**Background**

A retail chain sells home appliances under its own brand. It wants a slim robot vacuum cleaner for flats with hard floors and short rugs. It buys from one supplier and reopens the price every year, so the machine needs a low cost from the start. The supplier is a plastics moulder with its own assembly line.

**Goals**

- Clean for 1.8 hours from a 14.4 V pack at an average of 18 W, and recharge within 5 hours.
- Pass under furniture with 80 mm of headroom and between legs 340 mm apart.
- Travel at 0.25 m/s or more with a steady pull of at least 5 N, and keep both wheels on the floor where it dips by 20 mm.
- Gather dirt from 30 mm outside the body at the front corners, and reach 1,500 Pa of suction at a blocked inlet.
- Hold 0.3 litres or 0.2 kg of dirt, and empty without tools and without turning the machine over.
- Register furniture at a push below 5 N and tell left from right. Stop at stairs when driving forward.

**Constraints**

- 60,000 machines a year, at a factory cost of no more than 48 euros each.
- Mass up to 2.5 kg.
- The existing dock supplies 19 V and 0.6 A through two sprung contacts that press with about 2 N each. They stand 77 mm apart, 48 mm behind the machine's foremost point, and meet it 10 mm above the floor. The dock sends a 38 kHz infrared beacon.
- The owner must be able to change the battery with an ordinary screwdriver.
- Dust and hair are everywhere in use.
- The presses take mouldings up to 320 mm across. The line assembles by hand with power screwdrivers and has no plastic welding.

# The design

**What 80 mm of headroom leaves**

The tallest items are the wheels. A 62 mm tyre grows to 63 mm on its rim, and its arch tops out at 66.4 mm. With deck and cover, the machine stands 70.6 mm high over its raised band. A spinning range finder on top would add about 20 mm and break the limit, besides its price. I therefore steer by wheel counts, touch and infrared. The cost is a less orderly cleaning path.

The body is round, so that it can turn away from a wall. At 301 mm over the rub strip it passes the table legs, and its shells fit the presses.

**Energy decides how it cleans**

A pack of four 18650 cells holds 14.4 V × 2.6 Ah = 37.4 Wh. At 18 W that lasts 2.1 hours. A driven roller brush taking another 5 W would cut it to 37.4 / 23 = 1.6 hours, and it needs one more gearbox and a tunnel that collects hair. I choose two side brushes that sweep inward to a plain suction mouth, 72 mm wide. Rugs will be cleaned less deeply; whether short ones come clean enough is to be tested.

Each brush reaches a radius of 73.5 mm from an axis 117 mm off centre, so it gathers dirt about 40 mm outside the body.

**Balancing the bin**

The bin goes at the rear, where it can slide out with the machine on the floor. Its 200 g of dirt sits 82 mm behind the wheel axle. The battery weighs the same and goes 86 mm ahead of the axle, so the two moments nearly cancel (17 against 16 kg mm). A caster at the front carries the rest.

**Wheels that follow the floor**

Fixed wheels would hang free over a 20 mm dip. Each gear case is therefore also a trailing arm, 48 mm from pivot to axle, with the motor on the pivot so that its leads barely move. The arm swings 33 degrees, which gives 25 mm at the wheel.

A spring pulls with 7.6 N at 20.7 mm from the pivot: 7.6 × 20.7 / 47.8 = 3.3 N at the seated wheel. I estimate the wheel load at 6.2 N. Drive thrust tries to push the arm out. At rated torque that is 2.86 N × 35 mm = 100 N mm, against (6.2 − 3.3) × 47.8 = 139 N mm holding it seated. At peak torque the body may rise a little.

**One gear set for four drives**

A pull of 5 N needs 2.5 N × 31.5 mm = 0.079 N m at each wheel; the drive is rated at 0.09. Stages of 12:52, 12:52 and 10:30 give 56:1. A 5,200 rpm brushed motor then turns the wheel at 92 rpm, or 0.30 m/s. Its 12 mN m of stall torque gives far more than needed, so the bridge limits the current at 0.3 N m. The last gear then carries 0.3 / 0.012 = 25 N on teeth 4.5 mm wide.

All three stages share a centre distance of 16 mm, so the same train also folds into a square for the side brushes. These need 0.04 N m at 130 rpm. Sixteen gears come from five moulds, which serves the price. Acetal runs against nylon in each mesh. The steel axle runs in a sintered bronze bush that reaches into the wheel, and a lapped seam keeps hair out of the case.

**Air without a leak**

Air rises from the mouth through a flap into the bin, then through sponge and HEPA filter, under a hood and down into a bought blower of 2,000 Pa. A fan behind the bin would lengthen the body, so it lies flat between the wheels. Its exhaust cools the boards and leaves by two side grilles and the bumper gap. Walled wheel wells keep it from blowing dust away ahead of the mouth. Foam seals the bin's face, its lid, the filter frame and the fan's inlet.

The bin has about 112 cm² of plan and 43 mm of depth. Less 0.1 litre for the filter, that leaves about 0.38 litres. It is clear polycarbonate, so the owner sees when it is full. A thumb latch holds it against the face gasket, which I estimate pushes with 19 N.

**Touch, stairs and dock**

One central switch could not tell left from right. Two sprung levers feel the bumper at 45 degrees to each side and dip flags into light barriers. A 3 N spring at 20.5 mm gives 3 × 20.5 / 35.4 = 1.74 N at each tip, so a push on the nose needs 2 × 1.74 × cos 45° = 2.5 N, plus friction. The flag has 0.8 mm to go, which takes about 1.3 mm of bumper travel. The bumper slides 3.5 mm back and floats 2.5 mm to each side.

Three infrared sensors look down near the rim. The front one sees an edge 31 mm before the caster reaches it, or 0.1 s at full speed. Five more pairs look ahead and to the sides through a dark window, and four receivers listen for the beacon. Two nickel-plated brass pads meet the dock.

**Mouldings, and few other processes**

At 60,000 a year every rigid plastic piece is injection moulded. Shells, wheel housings and ducts are ABS with walls of about 1.6 to 3 mm and drafted faces; levers, latch and rollers are acetal. Axles and caster stem are cold headed, pads are stamped, and flat seals are die cut from sheet. The line cannot weld, so thread-forming screws, snaps, press fits and adhesive tape hold nearly everything. Motors, blower, pack, filter and switches are bought.

**Leads, build and service**

The main board lies above the battery with sockets round its edges, so most plugged leads take a short way. The key cable has a loop that lets the top be lifted and unplugged.

Nearly everything goes into the chassis from above: sensors, wheel arms and their housings, brush drives, levers, fan, ducts and board. Then bumper and bin slide on, and ten screws from below hold the top. The battery goes in near the end, behind a door with two screws. The brushes come last and pull off by hand.

**Verdict against the brief**

- Running time: met, 2.1 hours at 18 W with a new pack.
- Charging: 2.6 Ah / 0.6 A = 4.3 hours at full current. The tapering end is to be tested against 5 hours.
- Headroom: met, 70.6 mm.
- Width: met, 301 mm over the rub strip and 326 mm over the soft bristles. The axle lies 18 mm behind the centre, so the body sweeps 338 mm when it turns on the spot.
- Speed: 0.30 m/s at 5,200 rpm. If that is the motor's unloaded speed, a pull of 5 N takes 0.079 / 56 = 1.4 of its 12 mN m and leaves 0.27 m/s before gear losses. That is close to 0.25, so the loaded speed has to be worked out from the motor's curve.
- Pull: met at the motors, 5.7 N rated; grip on smooth floors and rugs is to be tested.
- Dips: met, 25 mm.
- Sweeping reach: met, 40 mm.
- Suction: the blower gives 2,000 Pa; the value at the mouth is to be tested.
- Dirt: met by calculation, 0.38 litres, with 0.2 kg allowed for in the balance. The bin empties without tools.
- Touch: 2.5 N before friction, with sides told apart; to be tested.
- Stairs: to be tested. Nothing looks down at the rear, so the machine could back off a top step and fall on someone below. Its control program, which isn't in the model yet, must therefore let a wheel run backward, in turns on the spot too, only over floor that the machine last crossed going forward. Lifting it, which the drop switches report, or switching it off clears that record. If it drove onto the dock itself, it backs off the way it came. Set there by hand, it only charges, and the owner has to put it on the floor to start it.
- Mass: met by estimate, 2.0 kg.
- Dock contacts: met, 77 mm apart, 48 mm behind the nose and 9.8 mm above the floor. Homing on the beacon is to be tested.
- Battery change: met, two cross-head screws and a plug.
- Dust and hair: to be tested over a long run.
- Moulding size: met, 301 mm at most against 320.
- Assembly without welding: met, by the screws, snaps, press fits and tape above.
- Volume: not shown. Press hours and hand assembly time, with 86 screws a machine, have to be worked out for 60,000 a year.
- Cost: not costed. Parts, moulds and labour must be added up against the 48 euros before release. Shared gears, brushed motors, no range finder and no roller serve it.

Some weak spots stay open, to be settled before release. A small roller under the bin, 86 mm behind the axle, clears the floor by only 0.6 mm. It touches as soon as the machine enters a ramp or a rug, and the load on each wheel then falls toward the 3.3 N of its spring, so climbing is to be tested, and the roller set higher if the wheels slip. In the worst stack of tolerances the bin's face gasket keeps only 0.26 mm of squeeze, to be measured on first samples. A lid forced past its stop must pop out of its keyholes before it yields, also to be tried. The cliff windows may sit up to 0.2 mm loose or tight under their boards, whose posts must be matched to them. The moulds for top shell, bin lid, fan hood and brush hub have shut-off faces under 2 degrees, which will wear sooner; they need more slope or hardened inserts. The charger circuit's pins and limits still need checking against its data sheet. The model still lacks any corrections from this charger check.

design.py (build123d, millimetres) builds the pieces and their assembly, and ends with product, the parts list, where each made piece names the folder of its shop programs. Its other words: bodies: what moves as one, the first standing still; joins: how the copies of a body hold; joints: a tree, each at 0 in the pose drawn; stops: copies that meet at the end of a range; couples: gears, screws, belts and cables; followers: pushed along until they touch; rolls: how it runs on the floor; springs: their two ends; cables: drawn only; order: each copy with the way it comes from, and how far; show: about six seconds of the product at work; along: threaded on before the wire is fixed; bends: pressed aside as the other moves; limbs: a latch, tab or flap that bends as part of its piece; yearly: how many are made in a year; spec: the ratings, loads, sizes and flows of such a product; drives: what moves each axis; tools: tool points with their payload. Part 1 of 3:

FILE: design.py
"""Slim round robot vacuum: two sprung drive wheels, two side brushes, a suction mouth and a rear dust bin.

The front is toward -y and the robot's left toward +x. Bearings round the rim count from the front toward +x.
It stands on the floor, so its weight seats both swing arms; lifted, they drop to the end of their range.
"""

from functools import cache
from math import acos, asin, atan2, cos, degrees, hypot, pi, radians, sin, sqrt, tan

from build123d import *


SIDES = (1, -1)
WALL, DRAFT, FINE = 2, 1, 0.6  # moulded wall; draft on walls, and on ribs and deep pockets
PILOT = {2.2: 1.75, 2.6: 2.1, 2.9: 2.3}  # cored holes for thread-forming screws
CLEAR = {2.2: 2.5, 2.6: 3, 2.9: 3.3}

# Body
RIM, HEIGHT = 149.7, 70
BELLY, FLOOR, SEAM = 10, 12.8, 18
BELLY_R, STEP_R, LEDGE_R, LEDGE_Z = 126.5, 130, 139, 16
RAMP = (-89.5, -130, 14.5)  # starts, ends, height at its end
GAP_LINE = ((126, 5), (152, 13.8))  # front edge of the fixed rear body
DECK_R, DECK_Z, RING_Z, CEILING = 135.6, 68, 67.6, 65
SPRUE_AT = (52, 0)  # the shell's gate mark lies in a recess under the panel's band
PANEL_R, BAND, BAND_TOP, KEY = 140, (250, 12), HEIGHT + 0.6, (73, 8)
WELLS = [(s * x, y) for x, y in ((51.5, -121), (100.3, -58.4), (133, 12.3), (105.7, 81)) for s in SIDES] + [(-65.5, 14), (58, 19.2)]
WELL_D, WELL_SEAT, WELL_TOP = 7, 30, 32
GRILLE_AT, GRILLE, GRILLE_BACK = 125.5, (26, 13.5), 145.7
LABEL = (97, -44.8, -4)
FLOOR_RIBS = [((0, -42.5), (82, -42.5), 19), ((72, -42.5), (72, 5), 19), ((39, 5), (82, 5), 26), ((83, 68), (128, 68), 26)]  # from, to, top
DECK_RIBS = [((75, -110), (75, 57.5)), ((40, -50), (40, 57.5)), ((0, -50), (124, -50)), ((0, 36), (75, 36))]

# Bumper
BUMPER_FOOT, BUMPER_END, BUMPER_LIP = 15.5, 6.3, 139.6
BUMP, SIDE_BUMP, TOE_X, TOE_R, CENTRING = 3.5, 2.5, 136, 1.5, 35  # travel to the rear and to each side; the strip's toes, and their ramps' angle
WINDOW, WINDOW_END, RUB_STRIP = (31, 51), -10.5, (16.5, 22)
STRIP_R, STRIP_Z, STRIP_BOSS, STRIP_BOSS_D = 134, 13.5, 17.3, 7
STRIP_SCREWS = [(s * x, y) for x, y in ((37.2, -138.4), (92.3, -109.3), (143, -11)) for s in SIDES]
GROOVE_STEPS = ((27, 34), (64, 69))  # bearings between which the groove inside the strip lies deeper
SKIDS, MULLIONS = (-62, -34, 34, 62), (-52, -20, 20, 52)
LEVER_AT, LEVER_Z, LEVER_TIP, LEVER_SWING = (62, -112), 27.5, 45, 6.5  # the tips' bearings are square to each other
LEVER_SPRING_X, LEVER_SPRING_Y, LEVER_NIB = 41.5, (-114, -126), (23, -113.3)
BARRIER_AT, BARRIER_Z, BARRIER_EAR, FLAG_GAP = (31, -124), 20, 7, 0.8  # the flag rests this far short of the beam
BARRIER, BARRIER_PLAY = (12, 6), 0.2  # a light barrier's body, and its room to the rib at each end

# Infrared sensors
CLIFF_R, CLIFFS, CLIFF_WINDOW, CLIFF_Z, CLIFF_TOP = 133.8, (0, 76, -76), (21, 5.2), 12.5, 23
EYE_BOARD, EYE_HOLE, EYE_PITCH = (-9.5, 16.5, 8, 1.2), 13.2, 9  # from, to, width, thickness
EYES, EYE_R, EYE_Z = (0, 32, -32, 65, -65), 133.2, 41.5
EYE_SHIFT = -(EYE_BOARD[0] + EYE_BOARD[1]) / 2
DOCK_EYES, BEACON_EYES, BEACON_BOARD = (11.5, -11.5), (47, -47), 16  # bearings of the receivers, and their boards' length
BLADE_R, BLADE_TOP, DOCK_SHADE = 143, 47, 3.7  # the blades end just short of the pushed-in window
CARRIER, CARRIER_Z, CARRIER_SPAN, CARRIER_EARS = (137, 138.8), (34.7, 50), 73, [(20.5, -127), (108, -79.9)]

# Wheel modules
TYRE_D, TYRE_W, TYRE_X, TREADS, HUB_D, HUB_FACE = 62, 17, 97, 24, 56.4, 53.8
TYRE_STRETCH = 0.98  # the tyre is moulded this much under its rim, and grows to 63 on it
WHEEL_WELL = (86.5, 108, 122, -23.8, 39, 51.5)  # x inboard, at the step, outboard; y front, at the step, rear
PIVOT_Y, PIVOT_Z, SWING = -29.5, 35, 33
CASE_X, CASE_W, CASE_SEAM, CASE_R, CASE_WALL = 106, 14.8, 7, 15.7, 1.6
CENTRES = 16  # of each gear stage
ARM = 3 * CENTRES
ARM_REST = degrees(asin((TYRE_D / 2 - PIVOT_Z) / ARM))
AXLE_Y, AXLE_Z = PIVOT_Y + ARM * cos(radians(ARM_REST)), TYRE_D / 2
LOBES, SPRING_LOBE, FINGER = [(36, 17.5), (36, -17.5), (65.5, 0), (0, -17.5)], (-8, 20), (-9, 22.5)
JOURNAL_D, STUB_D = 27.2, 8
HOOD_FRONT, HOOD_STEP, HOOD_ROOF, ARCH_R, ARCH_WALL = -48, -12, 55.8, 33.7, 1.7  # the arch clears the fitted tyre by 2
HOOD_TOP = AXLE_Z + ARCH_R + ARCH_WALL
HOOD_EARS, HOOD_EAR_Z = [(80, -4), (80, 51), (128.5, 32)], 18.5
SPRING_X, SPRING_END, SPRING_D, SPRING_WIRE = 112.6, 28, 5.5, 0.6
SPRING_POST, SPRING_BAR = 3, 2  # what its hooks, 4.3 inside, go round: a post on the arm and a bar of the housing
DROP_SWITCH_X, DROP_PRESS, DROP_TRAVEL, PLUNGER_X = 103, 2.6, 3.6, 4.2
SWITCH_DEPTH, SWITCH_T, SWITCH_HOLES = 7.5, 5, (3.25, 2.2)

# Gears of wheel and brush drives: (module, teeth)
PINION, SPUR, LOW_PINION, FINAL, SHIFT = (0.5, 12), (0.5, 52), (0.8, 10), (0.8, 30), 0.4
PLANES = ((2, 4.2), (4.9, 7.6), (8.3, 12.8))  # of the three stages, from the motor's face
PINION_W = PLANES[0][1] - PLANES[0][0] + 0.4
RATIO = (SPUR[1] / PINION[1]) ** 2 * FINAL[1] / LOW_PINION[1]
PIN_D, PIN_L, PIN_SEAT, KNURL, MOTOR_SCREWS = 2, 11.8, 2.08, 0.1, 17  # DIN 5402 needle rollers, 11.6 to 11.8 long, in seats of 12
PIN_Z, PIN_BOSS = (0.8, 2.75, 1.6), 0.7  # where the pins of the first, second and brush gear begin; each is shut in between two blind holes
WHEEL_MOTOR, BRUSH_MOTOR, ARMATURE = (24.4, 30.8), (32, 19.5), 0.62  # cans of sizes 370 and 500; the armature's share of the can
AXLE = ((3.6, -15, -6.7), (3.97, -6.3, 2.1), (4.8, 2.1, 8.3), (4, 8.3, 12), (2.9, 13, 14.6))  # diameter, from, to
BUSH = (4, 7, -6.2, 1.8)  # bore, outside, from, to

# Side brushes
BRUSH_AT, BRUSH_R, BRUSH_ARM, BRUSH_HUB, BRUSH_TURN = (89.5, -76), 73.5, 26, 11.65, {1: 0, -1: 10}
BRUSH_FOOT, BRUSH_Z, RAKE = 3.8, 10.5, 15  # the arms leave the hub at BRUSH_Z and are raked down
DISH_R, DISH_FLAT, DISH_Z = 36, 15.7, 16.5
TUFT_D, TUFT_ROOT, STRAND_D, STUB_ROOT, STUB_END = 3.6, 20.5, 0.64, 13.5, 17.5
BOX_TOP, BOX_R, BOX_POST = 34.4, 15.1, 27
DIAGONAL = CENTRES / sqrt(2)
BOX_AXES = [(-DIAGONAL, DIAGONAL), (-2 * DIAGONAL, 0), (-DIAGONAL, -DIAGONAL), (0, 0)]  # motor to brush
BOX_LUGS = [(2, 250), (1, 127), (3, 18)]  # the axis that each stands beside, and its bearing from +x
BRUSH_SHAFT, BRUSH_FLATS, BRUSH_SEAT, BRUSH_ARMS = 7, (6, 4.6), (5.4, 14.2), (0, 120, 240)
BARB_X, BARB_Z, BARB_W = 2.6, 13.4, 2.6  # two fingers in the hub click 0.4 deep into the shaft's neck

# Caster, charging pads, battery, switch
CASTER_Y, CASTER_WELL, CASTER_D, TRAIL, ROLLER_D = -109, 36.4, 35, 6, 18
DOME_Z, STEM_D, STEM_Z = 30, 4, (21.6, 28.6, 29.4, 40.2, 42)  # foot, collar, groove, end
CASTER_EYE = (0, -98, 37.2)
PAD_AT, PAD, PAD_Z = (38.5, -102.5), (21, 16), 9.8
PAD_T, PAD_BEND, PAD_RISE, PAD_FLANGE, PAD_SCREW = 0.5, 0.5, 10, 17, 14.2
DOOR_Y, DOOR, DOOR_T, DOOR_SCREW, DOOR_EAR = -67.2, (81, 42), 1.6, 44, 14.3
PACK, PACK_X, PACK_TOP = (69, 37), -3, 50.1  # four 18650 cells
PACK_SOCKET = (34.6, -66)  # under the main board, reached through the battery box
SWITCH_AT, SWITCH_RECESS, SWITCH_Z, BOOT_LIP = (-66, 32), (27, 20), 16.5, 0.6

# Air way
MOUTH, MOUTH_ROOF = (36.3, 35, 17, 34.2), 26  # half width front and rear, y front and rear
SKIRT_IN = [(35.2, 34), (37.6, 10), (56.5, -11.3)]
SKIRT_OUT = [(36.5, 35.4), (39, 10.6), (57.6, -10.4)]
FRAME_OUT = [(64.8, -4.2, 5), (47.5, 14.5), (44, 47.3, 8)]
FRAME_SCREWS = [(s * x, y) for x, y in ((57, -3.3), (43.1, 12.3), (38.3, 41)) for s in SIDES] + [(0, 43)]
FRAME_Z, SKIRT_Z = (7.1, 9.1), 1.2
DUCT_X, DUCT_TOP = 36, 43
FAN_Y, FAN_R, FAN_Z, FAN_INLET, FAN_OUTLET = -8, 30, (20, 41), 26, (48, -38, -20)
FAN_EARS, DECK_EARS = [(-29, -30), (33, 7)], [(s * x, y) for x, y in ((36.5, -8), (42.5, 51)) for s in SIDES]

# Dust bin
BAY = [(80, 61.3, 2), (88.2, 111, 2), (93.5, 113.4)]
BAY_R, WING_AT, BAY_TOP, RAIL = 146.6, 133, 58, (4, 95, 15.5)
RAIL_PAD = (68, 0.3)  # end and height of a pad on each rail, which keeps the gasket from tilting the latched bin
GROOVE_END, GROOVE_BEVEL, GROOVE_FLARE = RAIL[1] + 1.3, (2.4, 1.6), (3.5, 2.2)  # room to push past home; lead-ins: long, high
BIN_FRONT, BIN_SIDE, BIN_FOOT, BIN_TOP, BIN_WALL = 63.1, ((79.9, 62.6), (91.1, 130)), 10.5, 60, 2.2
INLET, OUTLET = (60, 19, 34), (70, 50, 56)  # width, from, to
LID_Y, LID_Z, LID_PIN, LID_PIN_X, LID_OPEN = 68.5, 57.8, 1.5, 70.5, 106  # the hinge lies in the lid's underside
KEYHOLE_NECK = 1.35  # the lid's pins snap through it
BARREL, SEAL_Z, TONGUE_Y = 4.2, 56.5, 134.5  # the hinge's barrel, the ledge that the lid's foam lands on, the lid's grip
CATCH_W, CATCH_Y, CATCH_Z, CATCH_BEND = 9, (126.95, 129, 130.4), (43.1, 46.1), 7  # the lid's catch: its barb and arm, its groove
FILTER_Y, FILTER, FILTER_Z, FILTER_EAR = 89.1, (99, 42.4), (35.5, 37, 40, 50), (38.5, 124)
KEEPER_X, KEEPER_INSET, KEEPER_T, KEEPER_GAP = (36, 45), (0.3, 3.5), 1.3, 0.2  # the lid's ribs over the HEPA filter; insets from its front and rear
PLEATS, FLAP_TOP = 36, 38  # 0.027 m2 of medium
BIN_ROLLER, ROLLER_CAGE = (104.3, 5.6, 10), (15, 16.5)  # y, z, diameter
LATCH_Y, LATCH_Z, LATCH_W, LATCH_PRESS, LATCH_SEAT = 138, 46, 32, 3, (22, 30)
LATCH_POCKET = [(21, 128), (25.5, 152)]
PRONG_X, PRONG_Y, PRONG_T = (10.5, 19), (129.6, 135.6), 2.2  # the latch's two prongs, each a web and a back plate
PRONG_TOP, PRONG_RAMP = BIN_TOP + 2.4, 27
LAND_X, LAND_Z, LAND_RISE, LAND_TAPER = (13.6, 17.4), 55, 0.2, 3  # a crowned land on each prong bears on the bin's rib, so that the gasket stays squeezed

# Boards
BOARD, BOARD_Y, BOARD_Z, BOARD_T = (116, 58), -87, 56, 1.6
BOARD_HOLES = [(s * x, y) for x, y in ((14, -106), (32, -76)) for s in SIDES]
KEY_BOARD, KEY_BOARD_Z, KEY_X, KEY_AXIS, KEY_ROCK = (-26, -14.5, 26, 14.5), 59.9, 19.5, 66.8, 0.88
KEY_HOLES = [(s * KEY_X, y) for y in (-10.5, 10.5) for s in SIDES]
SOCKETS = {  # on the main board: the edge that the mouth faces, and the place along it
    "cliff front": ("front", 0), "caster eye": ("front", -8), "eye front": ("front", 8), "pads": ("front", -24),
    **{f"{kind} {hand}": ("front", s * x) for kind, x in (("dock", 15.5), ("barrier", 32.2), ("eye", 39.8)) for hand, s in (("left", 1), ("right", -1))},
    **{f"{kind} {hand}": (hand, y) for kind, y in (("beacon", -111.8), ("wall", -104.4), ("cliff", -96.5), ("brush", -87.9), ("drop", -78.5)) for hand in ("left", "right")},
    "wheel left": ("rear", 51), "switch": ("rear", 23.5), "fan": ("rear", 11), "keys": ("rear", -1.5), "wheel right": ("rear", -51),
}
PLUG_PITCH = {"switch": 2.5, "fan": 2, "brush": 2, "wheel": 1.25, "pads": 1.25}  # JST XH, PH and GH; the others are SH, 1 mm
TACT = (6.5, 6, 3.1)  # an EVQQ2 switch
KEY_SOCKET_X, KEY_LED_X, LEAD_Z = -9, 10, BOARD_Z + BOARD_T + 1.8


# Sketches and features that the pieces share

def polar(r, bearing):
    return r * sin(radians(bearing)), -r * cos(radians(bearing))


def turn(point, angle):
    return tuple(Vector(*point).rotate(Axis.Z, angle))[:2]


def paired(half):
    """The corners of one half, followed by those of the half mirrored in x."""
    return [*half, *[(-c[0], *c[1:]) for c in reversed(half)]]


def outline(*corners):
    """A polygon of corners (x, y), or (x, y, radius) where it is rounded."""
    with BuildSketch() as s:
        Polygon(*[c[:2] for c in corners], align=None)
        for x, y, *radius in corners:
            if radius and radius[0]:
                fillet(s.vertices().sort_by_distance((x, y, 0))[0], radius[0])
    return s.sketch


def rect(x0, y0, x1, y1, r=0):
    return outline((x0, y0, r), (x1, y0, r), (x1, y1, r), (x0, y1, r))


def plate(at, length, width, r=0):
    return rect(at[0] - length / 2, at[1] - width / 2, at[0] + length / 2, at[1] + width / 2, r)


def discs(places, d):
    with BuildSketch() as s:
        with Locations(*[tuple(p) for p in places]):
            Circle(d / 2)
    return s.sketch


def disc(d, at=(0, 0)):
    return discs([at], d)


def slot(a, b, width):
    with BuildSketch() as s:
        SlotCenterPoint(((a[0] + b[0]) / 2, (a[1] + b[1]) / 2), b, width)
    return s.sketch


def rib(a, b):
    """Square to the axes, from a to b."""
    return rect(a[0] - 0.7, a[1] - 0.7, b[0] + 0.7, b[1] + 0.7)


def stadium(length, width, at=(0, 0)):
    return slot((at[0] - (length - width) / 2, at[1]), (at[0] + (length - width) / 2, at[1]), width)


def sector(r0, r1, a0, a1):
    with BuildSketch() as s:
        with BuildLine():
            for r in (r0, r1):
                ThreePointArc(polar(r, a0), polar(r, (a0 + a1) / 2), polar(r, a1))
            for a in (a0, a1):
                Line(polar(r0, a), polar(r1, a))
        make_face()
    return s.sketch


def grown(sketch, by):
    with BuildSketch() as s:
        add(sketch)
        offset(amount=by, kind=Kind.INTERSECTION)
    return s.sketch


def on_rim(r, bearing):
    """A frame at the rim: x runs round it and y points inward."""
    return Pos(*polar(r, bearing)) * Rot(0, 0, bearing)


def both(shape):
    return [shape, shape.mirror(Plane.YZ)]


def prism(sketch, z0, z1, angle=0):
    """The sketch, laid at z0 and extruded to z1; it narrows on the way by the draft angle."""
    way, solids = Vector(0, 0, 1 if z1 > z0 else -1), []
    for face in [f for s in (sketch if isinstance(sketch, list) else [sketch]) for f in s.faces()]:
        solid = Solid.extrude(Pos(0, 0, z0) * face, way * abs(z1 - z0))
        if angle:
            solid = solid.draft([f for f in solid.faces() if abs(f.normal_at().Z) < 0.5], Plane((0, 0, z0), z_dir=way), angle)
        solids.append(solid)
    return Compound(solids)


def across(sketch, x0, x1, angle=0):
    """A sketch of (y, z), extruded from x0 to x1."""
    return Plane.YZ * prism(sketch, x0, x1, angle)


def along(sketch, y0, y1, angle=0):
    """A sketch of (x, z), extruded from y0 to y1."""
    return Plane.XZ * prism(sketch, -y0, -y1, angle)


def turned(*corners):
    """A profile of (r, z), revolved about z; its seam lies at the rear."""
    with BuildPart() as p:
        revolve(Plane.YZ * outline(*corners), Axis.Z)
    return p.part


def solids_of(shapes):
    return [solid for shape in shapes for solid in (solids_of(shape) if isinstance(shape, list) else shape.solids())]


def join(*shapes):
    add(solids_of(shapes))


def cut(*shapes):
    add(solids_of(shapes), mode=Mode.SUBTRACT)


def common(a, b):
    return Compound(solids_of(list(Compound(a.solids()).intersect(Compound(b.solids())))))


def pad(sketch, z0, z1, angle=0):
    join(prism(sketch, z0, z1, angle))


def pocket(sketch, z0, z1, angle=0):
    cut(prism(sketch, z0, z1, angle))


def posts(places, d, top, foot):
    """Bosses that are d across at the top and widen to the foot."""
    return prism(discs(places, d), top, foot, -FINE)


def mirrored(places):
    return [(s * x, y) for x, y in places for s in SIDES]


def handed(part, side, plane=Plane.YZ):
    with BuildPart() as p:
        add(part if side > 0 else part.mirror(plane))
    return p.part


# Chassis

def rear_plan(inset=0):
    (x0, y0), (x1, y1) = GAP_LINE
    return outline(*paired([(x0, y0 + inset), (x1, y1 + inset), (x1, 160)]))


def belly(t):
    """All that lies above the underside, or above a skin t inside it; the skin is thicker in the floor."""
    lean, edge, low = 0.55 * t, 160 if t else LEDGE_R, BELLY + (FLOOR - BELLY) * t / WALL
    with BuildPart() as p:
        join(turned((0, low), (BELLY_R - lean, low), (STEP_R - lean, LEDGE_Z + t), (edge, LEDGE_Z + t), (edge, HEIGHT), (0, HEIGHT)))
        cut(across(outline((RAMP[0], 0), (RAMP[0], low), (RAMP[1], RAMP[2] + low - BELLY), (RAMP[1], 0)), -120, 120))
        with Locations(*mirrored([BRUSH_AT])):
            cut(turned((0, 0), (DISH_R, 0), (DISH_R, low), (27, DISH_Z + t - 1.2, 14), (DISH_FLAT, DISH_Z + t), (0, DISH_Z + t)))
        pad([plate(at, 29.5 - 2 * lean, 24.5 - 2 * lean, 3) for at in mirrored([PAD_AT])], low, LEDGE_Z + t + 0.5, -25)
        land = CASTER_WELL / 2 + 3 - lean  # round the caster; it runs out into the belly behind
        pad(outline(*paired([(land, RAMP[0] + 1), (land, CASTER_Y - land + 2.2, land - 1)])), low, LEDGE_Z + t + 0.5, -20)
        rim = turned((0, low), (RIM - 0.15 - 1.1 * t, low, 2.5 - t), (RIM - 1.1 * t, SEAM + 0.1 * t), (0, SEAM + 0.1 * t))
        join(common(rim, prism(rear_plan(t), SEAM + 1, 0, 4)))
    return p.part


@cache
def bay_plan():
    with BuildSketch() as s:
        add(outline(*paired([*BAY, (BAY[2][0], 170)])))
        add(sector(BAY_R, 175, WING_AT, 360 - WING_AT))
    return s.sketch


def bay_side(y):
    (x0, y0, _), (x1, y1, _) = BAY[:2]
    return x0 + (x1 - x0) * (y - y0) / (y1 - y0)


def throat(z):
    """The slanted face (y, z) between mouth and duct, where the mould's halves shut."""
    return MOUTH[3] - (z - BELLY) * tan(radians(3)), z


def mouth_room():
    """Under the duct's sloping roof."""
    front, rear, y0, y1 = MOUTH
    side = outline((y0, 5), (y0, BELLY + 1), (y0 + 6, MOUTH_ROOF - 7, 12), throat(MOUTH_ROOF), throat(5))
    return common(across(side, -40, 40), prism(outline(*paired([(front + 0.3, y0 - 2), (rear, y1 + 2)])), 4, 30, DRAFT))


def duct_room():
    """Behind the mouth, up to the bin's face; the fan deck closes it above."""
    side = outline(throat(DUCT_TOP + 2), throat(FLOOR), (54, FLOOR), (59.5, SEAM), (64, SEAM), (64, DUCT_TOP + 2))
    return common(across(side, -40, 40), prism(rect(-DUCT_X, 20, DUCT_X, 70), DUCT_TOP + 3, BELLY, FINE))


def door_plan(play=0):
    with BuildSketch() as s:
        add(plate((0, DOOR_Y), DOOR[0] + 2 * play, DOOR[1] + 2 * play, 3))
        add(stadium(2 * DOOR_SCREW + 10.4 + 2 * play, 10.4 + 2 * play, (0, DOOR_Y)))
    return s.sketch


def frame_plan(inner, play=0):
    return outline(*paired(inner + [(x + play, y + play, *r) for x, y, *r in FRAME_OUT]))


def cliff_plan(play=0):
    with BuildSketch() as s:
        add(stadium(CLIFF_WINDOW[0] + 2 * play, CLIFF_WINDOW[1] + 2 * play))
        add(rect(-2 - play, 0, 2 + play, 3.7 + play))
    return s.sketch


def lug_points(reach=BOX_R + 3.2):
    return [tuple(Vector(BOX_AXES[k]) + Vector(turn((reach, 0), a)))[:2] for k, a in BOX_LUGS]


def box_lugs(side):
    return [(side * (BRUSH_AT[0] + x), BRUSH_AT[1] + y) for x, y in lug_points()]


CLIFF_BOARDS = [on_rim(CLIFF_R, a) * Rot(0, 0, 180 if a < 0 else 0) for a in CLIFFS]  # the side ones have their screw to the rear
CLIFF_SCREWS = [tuple((board * Pos(EYE_HOLE, 0)).position)[:2] for board in CLIFF_BOARDS]
CARRIER_SCREWS = mirrored([LEVER_AT, *CARRIER_EARS])
CASTER_EYE_SCREW = (CASTER_EYE[0] + EYE_HOLE, CASTER_EYE[1])
PAD_SCREWS = mirrored([(PAD_AT[0] + s * PAD_SCREW, PAD_AT[1]) for s in SIDES])
BARRIER_SCREWS = mirrored([(BARRIER_AT[0], BARRIER_AT[1] + BARRIER_EAR)])
DOOR_SCREWS = mirrored([(DOOR_SCREW, DOOR_Y)])


def make_chassis():
    x0, x1, x2, y0, y1, y2 = WHEEL_WELL
    caster, box_top, dome_top, pad_seat = (0, CASTER_Y), PACK_TOP + WALL, DOME_Z + WALL, PAD_Z + PAD_RISE - PAD_T
    lugs = box_lugs(1) + box_lugs(-1)
    with BuildPart() as inside:
        pad(discs(WELLS, WELL_D + 3.2), BELLY, WELL_TOP + 1.5, FINE)
        pad(plate((0, DOOR_Y), DOOR[0], DOOR[1] + 0.8, 4), BELLY, box_top, FINE)
        pad(door_plan(2), BELLY, BELLY + DOOR_T + WALL)
        pad(disc(CASTER_WELL + 2 * WALL, caster), BELLY, dome_top, DRAFT)
        pad(disc(CASTER_WELL + 5.8, caster), BELLY, LEDGE_Z + 0.5, DRAFT)
        pad(both(plate((DOOR_SCREW - 3, DOOR_Y), 4, 3.6)), BELLY, 23.5, FINE)
        pad(plate((0, CASTER_Y + CASTER_WELL / 2 + WALL), 17, 3), BELLY, dome_top - 0.5, FINE)
        pad(plate(SWITCH_AT, SWITCH_RECESS[0] + 4, SWITCH_RECESS[1] + 4, 3.5), BELLY, SWITCH_Z + 1.5, 3)
        join(posts(DOOR_SCREWS, 14, DOOR_EAR + WALL, BELLY), posts(DOOR_SCREWS, 6.2, 24, BELLY))
        join(posts(lugs, 5.8, BOX_POST, BELLY), posts(mirrored(HOOD_EARS), 5.8, HOOD_EAR_Z, BELLY))
        join(posts(FAN_EARS, 5.8, FAN_Z[0], BELLY), posts(DECK_EARS, 5.8, DUCT_TOP, BELLY), posts(mirrored(CARRIER_EARS), 5.4, CARRIER_Z[0], BELLY))
        join(posts(mirrored([LEVER_AT]), 7.4, LEVER_Z - 1.7, BELLY), posts(mirrored([LEVER_AT]), 5.3, CARRIER_Z[0], LEVER_Z - 2))
        join(posts(CLIFF_SCREWS, 4.6, CLIFF_TOP, BELLY), posts(PAD_SCREWS, 4.8, pad_seat, BELLY), posts(BARRIER_SCREWS, 4.8, BARRIER_Z, BELLY))
        pad(both(rect(DUCT_X + 1, DECK_EARS[2][1] - 1.5, DECK_EARS[2][0], DECK_EARS[2][1] + 1.5)), BELLY, DUCT_TOP - 0.5, FINE)
        for a, b, top in FLOOR_RIBS:
            pad(both(rib(a, b)), top, BELLY, -FINE)
        # Seats of the light barriers, cradles of the levers' springs, and the stops that their nibs rest 0.5 short of
        sx, sy = LEVER_SPRING_X, LEVER_SPRING_Y[1]
        pad(both(rect(BARRIER_AT[0] - 0.9, BARRIER_AT[1] - 3, BARRIER_AT[0] + 0.9, BARRIER_AT[1] + BARRIER_EAR)), BELLY, BARRIER_Z, FINE)
        pad(both(rect(sx - 3.7, sy - 1.5, sx + 3.7, sy + 3) - rect(sx - 2.4, sy, sx + 2.4, sy + 4)), LEVER_Z + 3, BELLY, -FINE)
        pad(both(rect(sx - 3, sy - 1, sx + 3, sy + 3)), LEVER_Z - 2.4, BELLY, -FINE)
        pad(both(rect(LEVER_NIB[0], LEVER_NIB[1] + 0.5, LEVER_NIB[0] + 3.5, LEVER_NIB[1] + 2.1)), LEVER_Z + 2, BELLY, -FINE)
        # A rib at each end of a barrier keeps it from turning about its screw
        guides = plate((BARRIER_AT[0], BARRIER_AT[1] - 2.2), BARRIER[0] + 6, 1.4) - plate(BARRIER_AT, BARRIER[0] + 2 * BARRIER_PLAY, 2 * BARRIER[1])
        pad(both(guides), BARRIER_Z + 2.5, BELLY, -FINE)
        # Saddles of the swing arms; the wall between them shuts the wheel well off from the inside
        front, jog, end = HOOD_FRONT + 0.3, PIVOT_Y - 6.5, HOOD_STEP - 1.2
        saddles = outline((x0 - 3, end), (x0 - 3, front), (x2 + 1, front), (x2 + 1, jog - 1), (x2 + 2.3, jog + 1), (x2 + 2.3, end),
                          (x2, end), (x2, jog), (x2 - 0.7, jog - 1), (x2 - 0.7, front + 1.8), (x0, front + 1.8), (x0, end))
        pad(both(saddles), BELLY, PIVOT_Z, FINE)
        # Suction duct, and the wall round the bin bay
        roof = outline((MOUTH[2] - 2, BELLY), (MOUTH[2] - 1.8, BELLY + 1.7), (MOUTH[2] + 4.8, MOUTH_ROOF - 5.4, 14), (30.3, MOUTH_ROOF + 0.3), (30.6, DUCT_TOP), (61, DUCT_TOP), (61, BELLY))
        join(common(across(roof, -40, 40), prism(rect(-DUCT_X - 2.4, 10, DUCT_X + 2.4, 62), BELLY, DUCT_TOP + 1, FINE)))
        bay_wall = grown(bay_plan(), 2.6)
        pad(bay_wall & disc(2 * BAY_R - 0.6), BELLY, BAY_TOP, FINE)
        pad(bay_wall & disc(2 * RIM - 2), BELLY, SEAM, FINE)
        # Ribs that centre the top shell and back the grilles
        for bearing in (100, 113, -100, -113):
            pad(on_rim(RIM, bearing) * rect(-0.7, 3.15, 0.7, 7.5), SEAM + 3, BELLY, -FINE)
            pad(on_rim(RIM, bearing) * rect(-0.75, 1, 0.75, 4.5), SEAM, BELLY, -FINE)
        for bearing in (GRILLE_AT, -GRILLE_AT):
            pad([on_rim(GRILLE_BACK - 1.5, bearing) * rect(x - 0.7, 0, x + 0.7, 5) for x in (-12.5, 12.5)], SEAM + 10, BELLY, -FINE)
    with BuildPart() as p:
        join(belly(0))
        cut(belly(WALL))
        join(common(inside.part, belly(WALL / 2)))
        # Underside: surround of the caster, plinths of the cliff sensors, rings in the dishes, ridge round the mouth frame
        pad(disc(CASTER_WELL + 2.4, caster), BELLY, LEDGE_Z, -14)
        pad([on_rim(CLIFF_R, a) * rect(-13, -3.7, 13, 6.5, 3.5) for a in CLIFFS], CLIFF_Z, SEAM, -3)
        with Locations(*mirrored([BRUSH_AT])):
            join(turned((DISH_FLAT - 1.5, DISH_Z + 1), (DISH_FLAT - 1.3, 13.5), (DISH_FLAT - 0.2, 13.5), (DISH_FLAT, DISH_Z + 1)))
        ridge = outline(*paired([(47.5, 51, 11), (51, 16), (69.5, -4.2, 8), (58, -14.5)]))
        pad(ridge, BELLY, FRAME_Z[0] + 0.2, 46)
        pocket(frame_plan([(10, -20.7), (46, -20.7)], 0.25), BELLY, 5)
        pad(rect(-MOUTH[0], MOUTH[2] - 2.6, MOUTH[0], MOUTH[2]), BELLY, BELLY - 0.6, 20)
        pocket([rect(-LABEL[0] / 2, LABEL[1], LABEL[0] / 2, LABEL[2], 3)], BELLY, BELLY + 0.3)
        pocket([plate(at, 28, 23, 2) for at in mirrored([PAD_AT])], BELLY, BELLY + 0.4)
        pocket([s for a0, a1 in GROOVE_STEPS for s in both(sector(STEP_R + 0.2, STRIP_R + 1, a0, a1))], LEDGE_Z, LEDGE_Z + 0.6, 45)
        # Bumper stops: each toe of the strip floats in a notch, whose ramp centres it; the front bosses' notches share a knock
        by, r = STRIP_SCREWS[4][1], STRIP_BOSS_D / 2
        front, rear, inner, foot = by - r, by + r + BUMP, TOE_X - SIDE_BUMP, TOE_X + TOE_R * (1 - tan(radians(CENTRING / 2)))
        pad(both(rect(LEDGE_R - 3, front - 5, RIM, rear + 7) & disc(2 * BLADE_R)), LEDGE_Z, SEAM)
        pocket(both(outline((RIM, front), (foot, front), (inner, front + (foot - inner) * tan(radians(CENTRING))), (inner, rear, 1), (RIM, rear))), LEDGE_Z - 0.1, SEAM + 0.1)
        pocket(discs(STRIP_SCREWS[:4], STRIP_BOSS_D + 2 * BUMP + 0.1), LEDGE_Z - 1, SEAM + 1)
        # Wheel wells, whose front edges stop the arms
        pocket(both(outline((x0, y0), (x2, y0), (x2, y1), (x1, y1), (x1, y2), (x0, y2))), BELLY - 1, FLOOR + 0.5)
        lobe_way = disc(LOBE_D + 1.6 - 2 * LOBES[3][1], (PIVOT_Y, PIVOT_Z)) & rect(HOOD_FRONT + 4, BELLY, PIVOT_Y, SEAM + 1)
        cut(both(across(lobe_way, CASE_X, x2 - 0.8)))
        stop = [Vector(PIVOT_Y, PIVOT_Z) + Vector(s, -CASE_R).rotate(Axis.Z, ARM_REST - SWING) for s in (12, 20.3)]
        cut(both(across(outline(tuple(stop[0])[:2], tuple(stop[1])[:2], (stop[1].X, stop[0].Y)), CASE_X - 0.6, x2 - 0.3)))
        cut(both(across(disc(JOURNAL_D + 0.3, (PIVOT_Y, PIVOT_Z)), x0 - 4, x0 + 1)), both(across(disc(STUB_D + 0.3, (PIVOT_Y, PIVOT_Z)), x2 - 1, x2 + 3)))
        # Bin bay with its rails
        pocket(bay_plan(), SEAM, HEIGHT, -FINE)
        pocket(bay_plan(), SEAM, 5, -FINE)
        rail = outline((bay_side(60) + 1, 60), (bay_side(RAIL[1]) + 1, RAIL[1]), (bay_side(RAIL[1]) - RAIL[0], RAIL[1] - 2), (bay_side(60) - RAIL[0], 60))
        pad(both(rail), RAIL[2], SEAM)
        pad(both(rail & rect(0, 0, RIM, RAIL_PAD[0])), SEAM, SEAM + RAIL_PAD[1], DRAFT)
        cut(mouth_room(), duct_room())
        join(posts(FRAME_SCREWS, 5.6, 18.4, BELLY + 1))
        pocket(rect(-DUCT_X - 2.3, 55, DUCT_X + 2.3, 65), DUCT_TOP, HEIGHT, -FINE)
        # Battery box
        pocket(door_plan(0.2), BELLY - 1, BELLY + DOOR_T)
        pocket(discs(DOOR_SCREWS, 9), BELLY, DOOR_EAR, 2)
        room = rect(-DOOR[0] / 2 + 2.2, DOOR_Y - 19.3, DOOR[0] / 2 - 2.2, DOOR_Y + 19.3, 2) - plate((PACK_X + PACK[0] / 2 + 5.8, DOOR_Y - 6), 10, 1.3)
        pocket(room, BELLY + 1, PACK_TOP, FINE)
        pocket(plate(PACK_SOCKET, 6.4, 11.4, 0.5), PACK_TOP - 1, box_top + 1)
        # Caster dome with the stem's bearing and the sensor's window; posts of the main board
        pocket(disc(CASTER_WELL, caster), BELLY - 1, DOME_Z, DRAFT)
        join(posts([caster], 7.6, STEM_Z[3] - 0.2, STEM_Z[2]), posts([CASTER_EYE_SCREW], 4.6, CASTER_EYE[2], dome_top - 1))
        join(posts(BOARD_HOLES[:2], 5, BOARD_Z, dome_top - 1), posts(BOARD_HOLES[2:], 5, BOARD_Z, box_top - 1))
        pad(plate((CASTER_EYE[0] + EYE_BOARD[0] + 0.8, CASTER_EYE[1]), 1.3, 5), CASTER_EYE[2], dome_top - 1, -FINE)
        pocket(stadium(14, 5, CASTER_EYE[:2]), DOME_Z - 0.5, dome_top + 0.5)
        cut(Pos(*caster) * turned((0, 28), (2.5, 28), (2.5, STEM_Z[2]), (2.1, STEM_Z[2] + 0.4), (2.1, 42), (0, 42)))
        # Openings
        pocket(discs(WELLS, WELL_D + 0.1), BELLY - 1, WELL_SEAT, FINE)
        pocket(discs(WELLS, 6.7), WELL_TOP, WELL_TOP + 2, -8)
        pocket(plate(SWITCH_AT, *SWITCH_RECESS, 2), BELLY, SWITCH_Z, 3)
        pocket(plate(SWITCH_AT, 19.2, 12.9), SWITCH_Z - 1, SWITCH_Z + 3)  # panel cut-out of a KCD1 rocker
        pocket([plate(at, PAD[0] + 0.5, PAD[1] + 0.5) for at in mirrored([PAD_AT])], BELLY - 1, pad_seat + 1, -FINE)
        pocket([on_rim(CLIFF_R, a) * cliff_plan(0.05) for a in CLIFFS], CLIFF_Z - 1, SEAM + 0.5, -DRAFT)
        pocket(discs(mirrored([BRUSH_AT]), 11), DISH_Z - 1, DISH_Z + 3)
        # Screw holes
        cut(prism(discs(WELLS, CLEAR[2.9]), WELL_SEAT - 1, WELL_TOP + 1), prism(discs(DOOR_SCREWS, PILOT[2.9]), DOOR_EAR - 1, 25),
            prism(discs(FRAME_SCREWS, PILOT[2.6]), BELLY - 1, 17), prism(discs(DECK_EARS, PILOT[2.9]), 36.4, DUCT_TOP + 0.1))
        for places, top, floor in ((lugs, BOX_POST, 19.5), (mirrored(HOOD_EARS), HOOD_EAR_Z, 11.7),
                                   (FAN_EARS, FAN_Z[0], 13.2), (CARRIER_SCREWS, CARRIER_Z[0], 27)):
            pocket(discs(places, PILOT[2.6]), floor, top + 0.1)
        for places, top, floor in ((CLIFF_SCREWS, CLIFF_TOP, 17.1), (PAD_SCREWS, pad_seat, 12.6), (BARRIER_SCREWS, BARRIER_Z, 14.4),
                                   ([CASTER_EYE_SCREW], CASTER_EYE[2], DOME_Z + 1.2), (BOARD_HOLES, BOARD_Z, PACK_TOP + 0.9)):
            pocket(discs(places, PILOT[2.2]), floor, top + 0.1)
    return p.part


def make_battery_door():
    with BuildPart() as p:
        pad(door_plan(), BELLY, BELLY + DOOR_T)
        pad(discs(DOOR_SCREWS, 8.5), BELLY + 1, DOOR_EAR, 2)
        pocket(discs(DOOR_SCREWS, 6.2), BELLY, DOOR_EAR - 1.6, 2)
        pocket(discs(DOOR_SCREWS, CLEAR[2.9]), BELLY, DOOR_EAR)
    return p.part


def make_mouth_frame():
    with BuildPart() as p:
        pad(frame_plan(SKIRT_OUT), *FRAME_Z)
        pad(discs(FRAME_SCREWS, 4.8), FRAME_Z[1], BELLY)
        with Locations(*FRAME_SCREWS):
            cut(turned((0, FRAME_Z[0]), (2.65, FRAME_Z[0]), (1.4, FRAME_Z[0] + 1.25), (1.4, BELLY), (0, BELLY)))
    return p.part


def make_skirt():
    with BuildPart() as p:
        pad(frame_plan(SKIRT_IN), FRAME_Z[1] - 0.25, BELLY)
        pad(outline(*paired(SKIRT_IN + SKIRT_OUT[::-1])), FRAME_Z[1], SKIRT_Z, 1.5)
        pocket(discs(FRAME_SCREWS, 5), FRAME_Z[1] - 1, BELLY)
    return p.part


def make_charging_pad():
    t, half, bend = PAD_T, PAD[0] / 2, PAD_BEND
    section = paired([(half, 0, bend + t), (half, PAD_RISE - t, bend), (PAD_FLANGE, PAD_RISE - t), (PAD_FLANGE, PAD_RISE), (half - t, PAD_RISE, bend + t), (half - t, t, bend)])
    with BuildPart() as p:
        join(along(outline(*section), -PAD[1] / 2, PAD[1] / 2))
        pocket(discs(mirrored([(PAD_SCREW, 0)]), CLEAR[2.2]), 0, PAD_RISE)
    return p.part


# Top shell, panel and keys

def rim_at(z):
    return RIM - (z - SEAM) * tan(radians(DRAFT))


def hull_profile(t, foot):
    return (rim_at(foot) - 1.1 * t, foot), (rim_at(63) - 1.1 * t, 63.3 - 0.6 * t, 4.2 - t), (141 - 0.25 * t, RING_Z - t, 5 - t)


def hull(t, foot):
    """The drum with its chamfered shoulder, or the room t inside it."""
    return turned((0, foot), *hull_profile(t, foot), (0, RING_Z - t))


def shell_plan():
    return prism(rear_plan() + disc(2 * DECK_R + 1), SEAM, DECK_Z, FINE)


def bin_notch():
    return prism(sector(144, 158, WING_AT, 360 - WING_AT), SEAM - 1, BIN_TOP + 0.4, FINE)


def grille_plan(play=0):
    return outline(*paired([(GRILLE[0] / 2 + play, 0), (GRILLE[0] / 2 - 0.7 + play, GRILLE[1] + play, 1.5)]))


def grille_notches():
    return [on_rim(0, a) * Pos(0, 0, SEAM) * along(grille_plan(0.15), -144, -154) for a in (GRILLE_AT, -GRILLE_AT)]

def make_top_shell():
    skin = RING_Z - CEILING
    with BuildPart() as p:
        join(common(hull(0, SEAM), shell_plan()))
        pad(disc(2 * DECK_R - 0.2), RING_Z - 1, DECK_Z)
        cut(common(hull(skin, SEAM - 1), prism(rear_plan(WALL) + rect(-LEDGE_R - 0.8, -150, LEDGE_R + 0.8, 20), SEAM - 1, DECK_Z, FINE)))
        cut(bin_notch(), grille_notches())
        # Bosses, front skirt, ribs over the bin, the latch's catch with its runners, the keys' seats, room for the wheel arches
        join(posts(WELLS, 6.4, WELL_TOP, CEILING + 1), posts(KEY_HOLES, 4.8, KEY_BOARD_Z + BOARD_T, CEILING + 1))
        pad(sector(DECK_R - 2.7, DECK_R - 0.4, -93, 93), CEILING + 1, CARRIER_Z[1] + 2, DRAFT)
        pad([r for a, b in DECK_RIBS for r in both(rib(a, b))], CEILING + 1, CEILING - 3, FINE)
        pad([rect(x - 0.7, 58, x + 0.7, sqrt(138 ** 2 - x * x)) for x in (-70, -32, 32, 70)] + [rect(-80, 57, 80, 58.4)], CEILING + 1, BIN_TOP + 0.4, FINE)
        catch = rect(-PRONG_X[1] - 1, PRONG_Y[1] - 0.2, PRONG_X[1] + 1, PRONG_Y[1] + 2) + both(rect(PRONG_X[0], PRONG_Y[1], PRONG_X[0] + PRONG_T, RIM))
        join(common(prism(catch, CEILING + 1, BIN_TOP + 0.4, FINE), hull(1, SEAM)))
        pocket(both(rect(WHEEL_WELL[0] - 2.5, AXLE_Y - 14, WHEEL_WELL[1] + 2.5, AXLE_Y + 14, 2)), CEILING - 0.1, HOOD_TOP + 0.4, 10)
        pad([rect(-2.6, s * 5.8, 2.6, s * 9.5) for s in SIDES], CEILING + 1, CEILING - 1.2)
        pocket(stadium(KEY[0] + 4.4, KEY[1] + 3.6), CEILING - 2, DECK_Z)
        cut(along(slot((0, KEY_AXIS + 0.1), (0, DECK_Z + 2), 2.2), -8.3, 8.3))
        pocket(discs(WELLS, 4.4), DECK_Z, WELL_TOP + 10, FINE)
        pocket(discs(WELLS, PILOT[2.9]), WELL_TOP, WELL_TOP + 11)
        pocket(discs(KEY_HOLES, PILOT[2.2]), KEY_BOARD_Z, DECK_Z)
    return p.part


def make_top_panel():
    with BuildPart() as p:
        join(turned((0, DECK_Z), (PANEL_R, DECK_Z), (PANEL_R - 0.1, HEIGHT, 1.2), (0, HEIGHT)))
        pad(stadium(*BAND), HEIGHT, BAND_TOP, 30)
        pocket(stadium(KEY[0] + 0.5, KEY[1] + 0.5), DECK_Z, BAND_TOP)
        pocket(disc(8, SPRUE_AT), DECK_Z, DECK_Z + 0.6, 30)
        pad(discs([WELLS[0], WELLS[7], WELLS[9]], 4.1), DECK_Z, DECK_Z - 2, 5)
    return p.part


def make_key_strip():
    with BuildPart() as p:
        pad(stadium(KEY[0] + 3.4, KEY[1] + 2.8), KEY_AXIS - 1, KEY_AXIS + 0.2)
        pad(stadium(*KEY), KEY_AXIS + 0.2, BAND_TOP, 2)
        fillet(p.edges().group_by(Axis.Z)[-1], 0.5)
        pocket([stadium(12.5, 4.6, (s * x, 0)) for x in (10, 28.5) for s in SIDES], KEY_AXIS - 1, BAND_TOP - 1.6, 2)
        join(along(disc(2, (0, KEY_AXIS)), -8, 8))
        pad(discs(mirrored([(KEY_X, 0)]), 2.8), KEY_AXIS, KEY_BOARD_Z + BOARD_T + TACT[2], 2)
    return p.part


def make_grille():
    """Built with z pointing out of the robot and y up."""
    with BuildPart() as p:
        pad(grille_plan(), 0, 4.6, DRAFT)
        add(Rot(-90, 0, 0) * Pos(0, GRILLE_BACK, -SEAM) * hull(0, SEAM - 1), mode=Mode.INTERSECT)
        pad(rect(-GRILLE[0] / 2 - 1.5, 0, GRILLE[0] / 2 + 1.5, GRILLE[1] + 1.5, 1), 0, -1.3)
        pocket([slot((-9.5, y), (9.5, y), 1.7) for y in (2.5, 5.4, 8.3, 11.2)], -1.3, 4.6, -DRAFT)
    return p.part


# Bumper

def boss_level(t=0):
    """Above the bumper's bosses, whose tops fall toward the rear for the inner slide."""
    return across(outline((-170, 25.3 + t), (30, 22.9 + t), (30, 90), (-170, 90)), -170, 170)


def window_band(inner, outer):
    """The window's opening between two radii; it flares outward."""
    z0, z1 = WINDOW
    flare = lambda r: (rim_at(41) - r) * tan(radians(8))
    ring = turned((inner[0], z0 + flare(inner[0])), (outer[0], z0 + flare(outer[0])), (outer[1], z1 - flare(outer[1])), (inner[1], z1 - flare(inner[1])))
    return common(ring, prism(rect(-170, -170, 170, WINDOW_END), z0 - 1, HEIGHT, FINE))


def bumper_room():
    """Its inside; the ends flare, to let the inner slide out."""
    skin = RING_Z - CEILING
    (x0, z0), (x1, _, _), _ = hull_profile(skin + 0.3, BUMPER_FOOT - 2)
    return [hull(skin, BUMPER_FOOT - 1), along(outline(*paired([(x0, z0), (x1, 61.6), (x1 - 0.9, 62.9), (140.5, CEILING - 0.2)])), -8, BUMPER_END + 1, -4)]


def make_bumper():
    with BuildPart() as lugs:
        pad(discs(STRIP_SCREWS, STRIP_BOSS_D - 1), STRIP_BOSS, 27, -FINE)
        pad([on_rim(RIM, degrees(atan2(x, -y))) * rect(-1.6, 1.5, 1.6, 5) for x, y in STRIP_SCREWS], STRIP_BOSS, 27, -FINE)
        pad([on_rim(RIM, a) * rect(-0.8, 1.5, 0.8, RIM - LEDGE_R + SIDE_BUMP + 2) for a in SKIDS], SEAM + 0.03, 27, -FINE)
        cut(boss_level())
        pocket(discs(STRIP_SCREWS, PILOT[2.2]), STRIP_BOSS, 27)
    with BuildPart() as p:
        join(hull(0, BUMPER_FOOT))
        cut(bumper_room(), prism(disc(2 * BUMPER_LIP), CEILING - 1, HEIGHT), prism(rect(-160, BUMPER_END, 160, 160), 0, HEIGHT))
        cut(window_band((145, 145), (152, 152)))
        join(lugs.part)
        backing = turned((rim_at(28) - 4, 28), (rim_at(28) - 2.2, 28), (rim_at(55) - 2.2, 55), (rim_at(55) - 4, 55))
        join(common(backing, prism([rect(polar(RIM, a)[0] - 2, -160, polar(RIM, a)[0] + 2, -70) for a in MULLIONS], 0, HEIGHT)))
    return p.part


def make_window():
    z0, z1 = WINDOW
    with BuildPart() as p:
        join(window_band((rim_at(z0) - 2.2, rim_at(z0) - 2), (rim_at(z0), rim_at(z1))))
    return p.part


def make_rub_strip():
    z0, z1 = RUB_STRIP
    with BuildPart() as p:
        join(turned((rim_at(z0), z0), (RIM + 1, z0, 0.5), (RIM + 0.9, z1, 0.5), (rim_at(z1), z1)))
        pocket(rect(-160, WINDOW_END + 2, 160, 160), 0, HEIGHT)
    return p.part


def make_bumper_strip():
    cliffs = [on_rim(CLIFF_R, a) * rect(-16 - a / 45, -7.6, 16 - a / 45, 12, 6) for a in CLIFFS]
    (bx, by), r = STRIP_SCREWS[4], STRIP_BOSS_D / 2
    with BuildPart() as p:
        join(turned((STRIP_R, STRIP_Z, 0.6), (RIM - 0.1, STRIP_Z, 1.4), (RIM, BUMPER_FOOT), (STRIP_R, BUMPER_FOOT)))
        pocket([*cliffs, outline(*paired([(STRIP_R - 4, BUMPER_END - 5.2), (RIM + 2, BUMPER_END + 0.5), (RIM + 2, 160)]))], 0, SEAM)
        # Bevels round the cliff sensors and the brushes
        pocket([grown(c, 1) for c in cliffs], STRIP_Z - 0.1, STRIP_Z + 1.2, 45)
        with Locations(*mirrored([BRUSH_AT])):
            cut(turned((0, 0), (29.5, 0), (29.5, STRIP_Z - 0.1), (26.5, BUMPER_FOOT - 0.7), (26.5, SEAM), (0, SEAM)))
        pad(discs(STRIP_SCREWS, STRIP_BOSS_D), BUMPER_FOOT, STRIP_BOSS)
        pad(both(outline((TOE_X, by - r, TOE_R), (bx, by - r), (bx, by + r), (TOE_X, by + r, TOE_R))), BUMPER_FOOT, STRIP_BOSS)
        pocket(discs(STRIP_SCREWS, 4.8), STRIP_Z, BUMPER_FOOT, 2)
        pocket(discs(STRIP_SCREWS, CLEAR[2.2]), STRIP_Z, STRIP_BOSS)
    return p.part


def make_bumper_lever(side):
    """Its tip feels the bumper at 45 degrees; its tail carries the spring's peg, the flag, and a nib that keeps it from following the bumper outward."""
    local = lambda x, y: (x - LEVER_AT[0], y - LEVER_AT[1])
    tip, knee = local(*polar(rim_at(LEVER_Z + 1.5) - 1.1 * (RING_Z - CEILING) - 3, LEVER_TIP)), (16, -1.5)
    (seat, face), (flag, beam), nib = local(LEVER_SPRING_X, LEVER_SPRING_Y[0]), local(BARRIER_AT[0] - 0.7, BARRIER_AT[1]), local(*LEVER_NIB)
    tail = [rect(flag - 0.6, face, 0, -face), rect(flag - 0.6, beam + FLAG_GAP, flag + 0.6, 0), rect(nib[0], nib[1] - 2.7, flag, nib[1])]
    with BuildPart() as p:
        pad([disc(8.6), slot((0, 0), knee, 6), slot(knee, tip, 6), *tail], LEVER_Z - 1.5, LEVER_Z + 1.5)
        pad(disc(8.6), LEVER_Z + 1.5, CARRIER_Z[0] - 0.3, DRAFT)
        join(along(disc(3, (seat, LEVER_Z)), face + 1, face - 3, 3))
        pocket(disc(5.75), LEVER_Z - 1.5, CARRIER_Z[0], FINE)
    return handed(p.part, side)


# Sensors

def make_cliff_housing():
    with BuildPart() as p:
        pad(cliff_plan(), SEAM, CLIFF_Z + 0.3, DRAFT)
        pad(plate((0, 0), CLIFF_WINDOW[0], EYE_BOARD[2], 1.5), SEAM, CLIFF_TOP, DRAFT)
        # On its face: a T-shaped bar between two lenses
        pad([rect(-0.7, -2.3, 0.7, 3) + rect(-1.8, 2.7, 1.8, 3.5), discs(mirrored([(EYE_PITCH / 2 + 1.5, 0)]), 3.4)], CLIFF_Z + 0.3, CLIFF_Z, 30)
        pocket(stadium(EYE_PITCH + 7.6, 2.8) + plate((0, 0), BAFFLE[2] + 0.1, 3.6), CLIFF_TOP, CLIFF_Z + 1.5, FINE)
        pocket([plate((s * EYE_PITCH / 2, 0), 7.7, 4.6, 0.5) for s in SIDES], CLIFF_TOP, CLIFF_TOP - 2.6, DRAFT)
    return p.part


def blade(x, start):
    """A T-shaped light screen that runs out from a board, in the frame at the rim."""
    end = EYE_R - BLADE_R
    return rect(x - 0.7, end, x + 0.7, -start) + rect(x - 3, end, x + 3, end + 1.3)


def make_sensor_carrier():
    (z0, z1), t, sill = CARRIER_Z, EYE_BOARD[3], EYE_Z - EYE_BOARD[2] / 2
    boards = [*[(a, (EYE_BOARD[1] - EYE_BOARD[0]) / 2) for a in EYES], *[(a, BEACON_BOARD / 2) for a in DOCK_EYES + BEACON_EYES]]
    with BuildPart() as p:
        pad(sector(*CARRIER, -CARRIER_SPAN, CARRIER_SPAN), z0, z1, FINE)
        pad([on_rim(EYE_R, a) * rect(s * (half - 1.3), -4, s * (half + 1.6), 1.5) for a, half in boards for s in SIDES], z0, z1, FINE)
        pad([slot(e, tuple(Vector(*e).normalized() * (CARRIER[0] + 0.4))[:2], 6.4) & disc(2 * CARRIER[0] + 1) for e in CARRIER_SCREWS], z0, z0 + 1.8)
        pocket([on_rim(EYE_R, a) * rect(-half - 0.1, -t - 0.05, half + 0.1, 0.05) for a, half in boards], sill, z1, -FINE)
        pocket([on_rim(EYE_R, a) * rect(-half + 2, -8, half - 2, -2) for a, half in boards], sill, z1, -DRAFT)
        # A blade hides each emitter's image in the window from its receiver; two more part the docking pair's views
        pad([on_rim(EYE_R, a) * blade(EYE_SHIFT, t + 0.1) for a in EYES], z0, BLADE_TOP, FINE)
        pad([on_rim(EYE_R, a) * blade(-s * DOCK_SHADE, 3) for a, s in zip(DOCK_EYES, SIDES)], z0, BLADE_TOP, FINE)
        pocket(discs(CARRIER_SCREWS, CLEAR[2.6]), z0, z1)
    return p.part


def make_board(plan, holes, d, t):
    with BuildPart() as p:
        extrude(plan, amount=t)
        pocket(discs(holes, d), 0, t)
    return p.part


def make_sensor_board():
    return make_board(rect(EYE_BOARD[0], -EYE_BOARD[2] / 2, EYE_BOARD[1], EYE_BOARD[2] / 2, 0.5), [(EYE_HOLE, 0)], 2.4, EYE_BOARD[3])


def make_beacon_board():
    return flat(plate((0, 0), BEACON_BOARD, EYE_BOARD[2], 0.5), EYE_BOARD[3])


def make_main_board():
    return make_board(plate((0, BOARD_Y), *BOARD, 2), BOARD_HOLES, 2.6, BOARD_T)


def make_key_board():
    return make_board(rect(*KEY_BOARD, 2), KEY_HOLES, 2.6, BOARD_T)


# Gears, shared by wheel and brush drives

@cache
def teeth(module, count):
    """Involute teeth, 20 degrees. Pinions are shifted out and wheels in; the wheel gives most of the backlash."""
    small, pressure = count < 17, radians(20)
    shift, backlash, addendum = (SHIFT, 0.04, 0.9) if small else (-SHIFT, 0.14, 1)
    base = module * count / 2 * cos(pressure)
    root, tip = module * (count / 2 + shift - 1.25), module * (count / 2 + shift + addendum)
    involute = lambda a: tan(a) - a
    half = lambda r: degrees((pi / 2 + 2 * shift * tan(pressure) - backlash) / count + involute(pressure) - involute(acos(min(base / r, 1))))
    at = lambda r, a: turn((r, 0), a)
    radii, pitch, edges = (root, (root + tip) / 2, tip), 360 / count, []
    for k in range(count):
        edges += [Edge.make_three_point_arc(*[at(r, k * pitch + s * half(r)) for r in radii]) for s in SIDES]
        edges.append(Edge.make_line(at(tip, k * pitch - half(tip)), at(tip, k * pitch + half(tip))))
        edges.append(Edge.make_line(at(root, k * pitch + half(root)), at(root, (k + 1) * pitch - half(root))))
    face = Face(Wire(edges))
    return face if face.normal_at().Z > 0 else -face


def pin_holes(places):
    """Blind at both ends, so that no pin can walk out; the deeper one has a lead-in. z runs from the motor's face."""
    holes = []
    for at, z, (mouth, inward) in zip(places, PIN_Z, ((PLANES[2][0], 1), (PLANES[1][0] - 0.15, -1), (PLANES[2][0] - 0.15, -1))):
        holes += [prism(disc(PIN_SEAT, at), z - 0.1, z + PIN_L + 0.1), prism(disc(PIN_SEAT + 0.8, at), mouth, mouth + inward * 0.6, 45)]
    return holes


def phases(axes, output):
    """The angles at which pinion, first, second and output gear mesh, on their four axes."""
    angles = [output]
    for k, (small, large) in ((2, (LOW_PINION, FINAL)), (1, (PINION, SPUR)), (0, (PINION, SPUR))):
        line = degrees(atan2(axes[k][1] - axes[k + 1][1], axes[k][0] - axes[k + 1][0]))
        angles.insert(0, (line + 180 + 180 / small[1] - (angles[0] - line) * large[1] / small[1]) % (360 / small[1]))
    return angles


def make_motor_pinion():
    with BuildPart() as p:
        extrude(teeth(*PINION), amount=PINION_W)
        pocket(disc(PIN_D - 0.05), 0, 4)
    return p.part


def compound_gear(plane, pinion, top):
    z0, z1 = PLANES[plane]
    with BuildPart() as p:
        pad(teeth(*SPUR), z0, z1)
        pad(teeth(*pinion), z1, top)
        pocket(disc(22) - disc(9.5), z0, z1 - 1.6, 3)
        pocket(disc(PIN_D + 0.15), z0, top)
    return p.part


def make_first_gear():
    return compound_gear(0, PINION, PLANES[2][0] - 0.2)


def make_second_gear():
    return compound_gear(1, LOW_PINION, PLANES[2][1] + 0.1)


def make_wheel_gear():
    z0, z1 = PLANES[2]
    with BuildPart() as p:
        pad(teeth(*FINAL), z0, z1)
        pocket(disc(18) - disc(8.5), z1, z0 + 2.2, 3)
        pocket(disc(AXLE[3][0] - 0.08), z0, z1)
    return p.part


def brush_neck(to):
    """The two grooves under the shaft's shoulder, with a back face of 45 degrees."""
    seat, x, z = BOX_TOP - BRUSH_SEAT[1], BARB_X - 0.1, BOX_TOP - BARB_Z + 0.1
    return both(along(outline((x, seat), (x, z), (x + 0.7, z + 0.7), (to, z + 0.7), (to, seat)), -4, 4))


def make_brush_gear():
    """With its shaft; z runs down from the motor's face."""
    z0, z1 = PLANES[2]
    seat, end, r = BOX_TOP - BRUSH_SEAT[1], BOX_TOP - BRUSH_SEAT[0], BRUSH_FLATS[0] / 2
    with BuildPart() as p:
        pad(teeth(*FINAL), z0, z1)
        pocket(disc(18) - disc(9.5), z1, z0 + 2.2, 3)
        pad(disc(BRUSH_SHAFT), z1, seat, 0.5)
        pad(disc(2 * r) & plate((0, 0), 10, BRUSH_FLATS[1]), seat, end, 0.5)
        cut(turned((r - 0.6, end), (r + 0.3, end - 1.5), (r + 0.3, end)), brush_neck(4))
        pocket(disc(2.8), end, z1 + 3, 0.5)
        pocket(disc(PIN_D + 0.15), z0, PIN_Z[2] + PIN_L + 0.3)
    return p.part


# Wheel modules. An arm is built with x from pivot to axle and z outboard from the motor's face.

ARM_AXES = [(k * CENTRES, 0) for k in range(4)]
LOBE_D = 6.4


def case_plan(inset=0):
    return slot((0, 0), (ARM, 0), 2 * (CASE_R - inset))


def motor_seat(across_angle):
    """Holes for the motor's bearing boss and its two screws."""
    return [disc(6.6), discs([turn((s * MOTOR_SCREWS / 2, 0), across_angle) for s in SIDES], 2.7)]
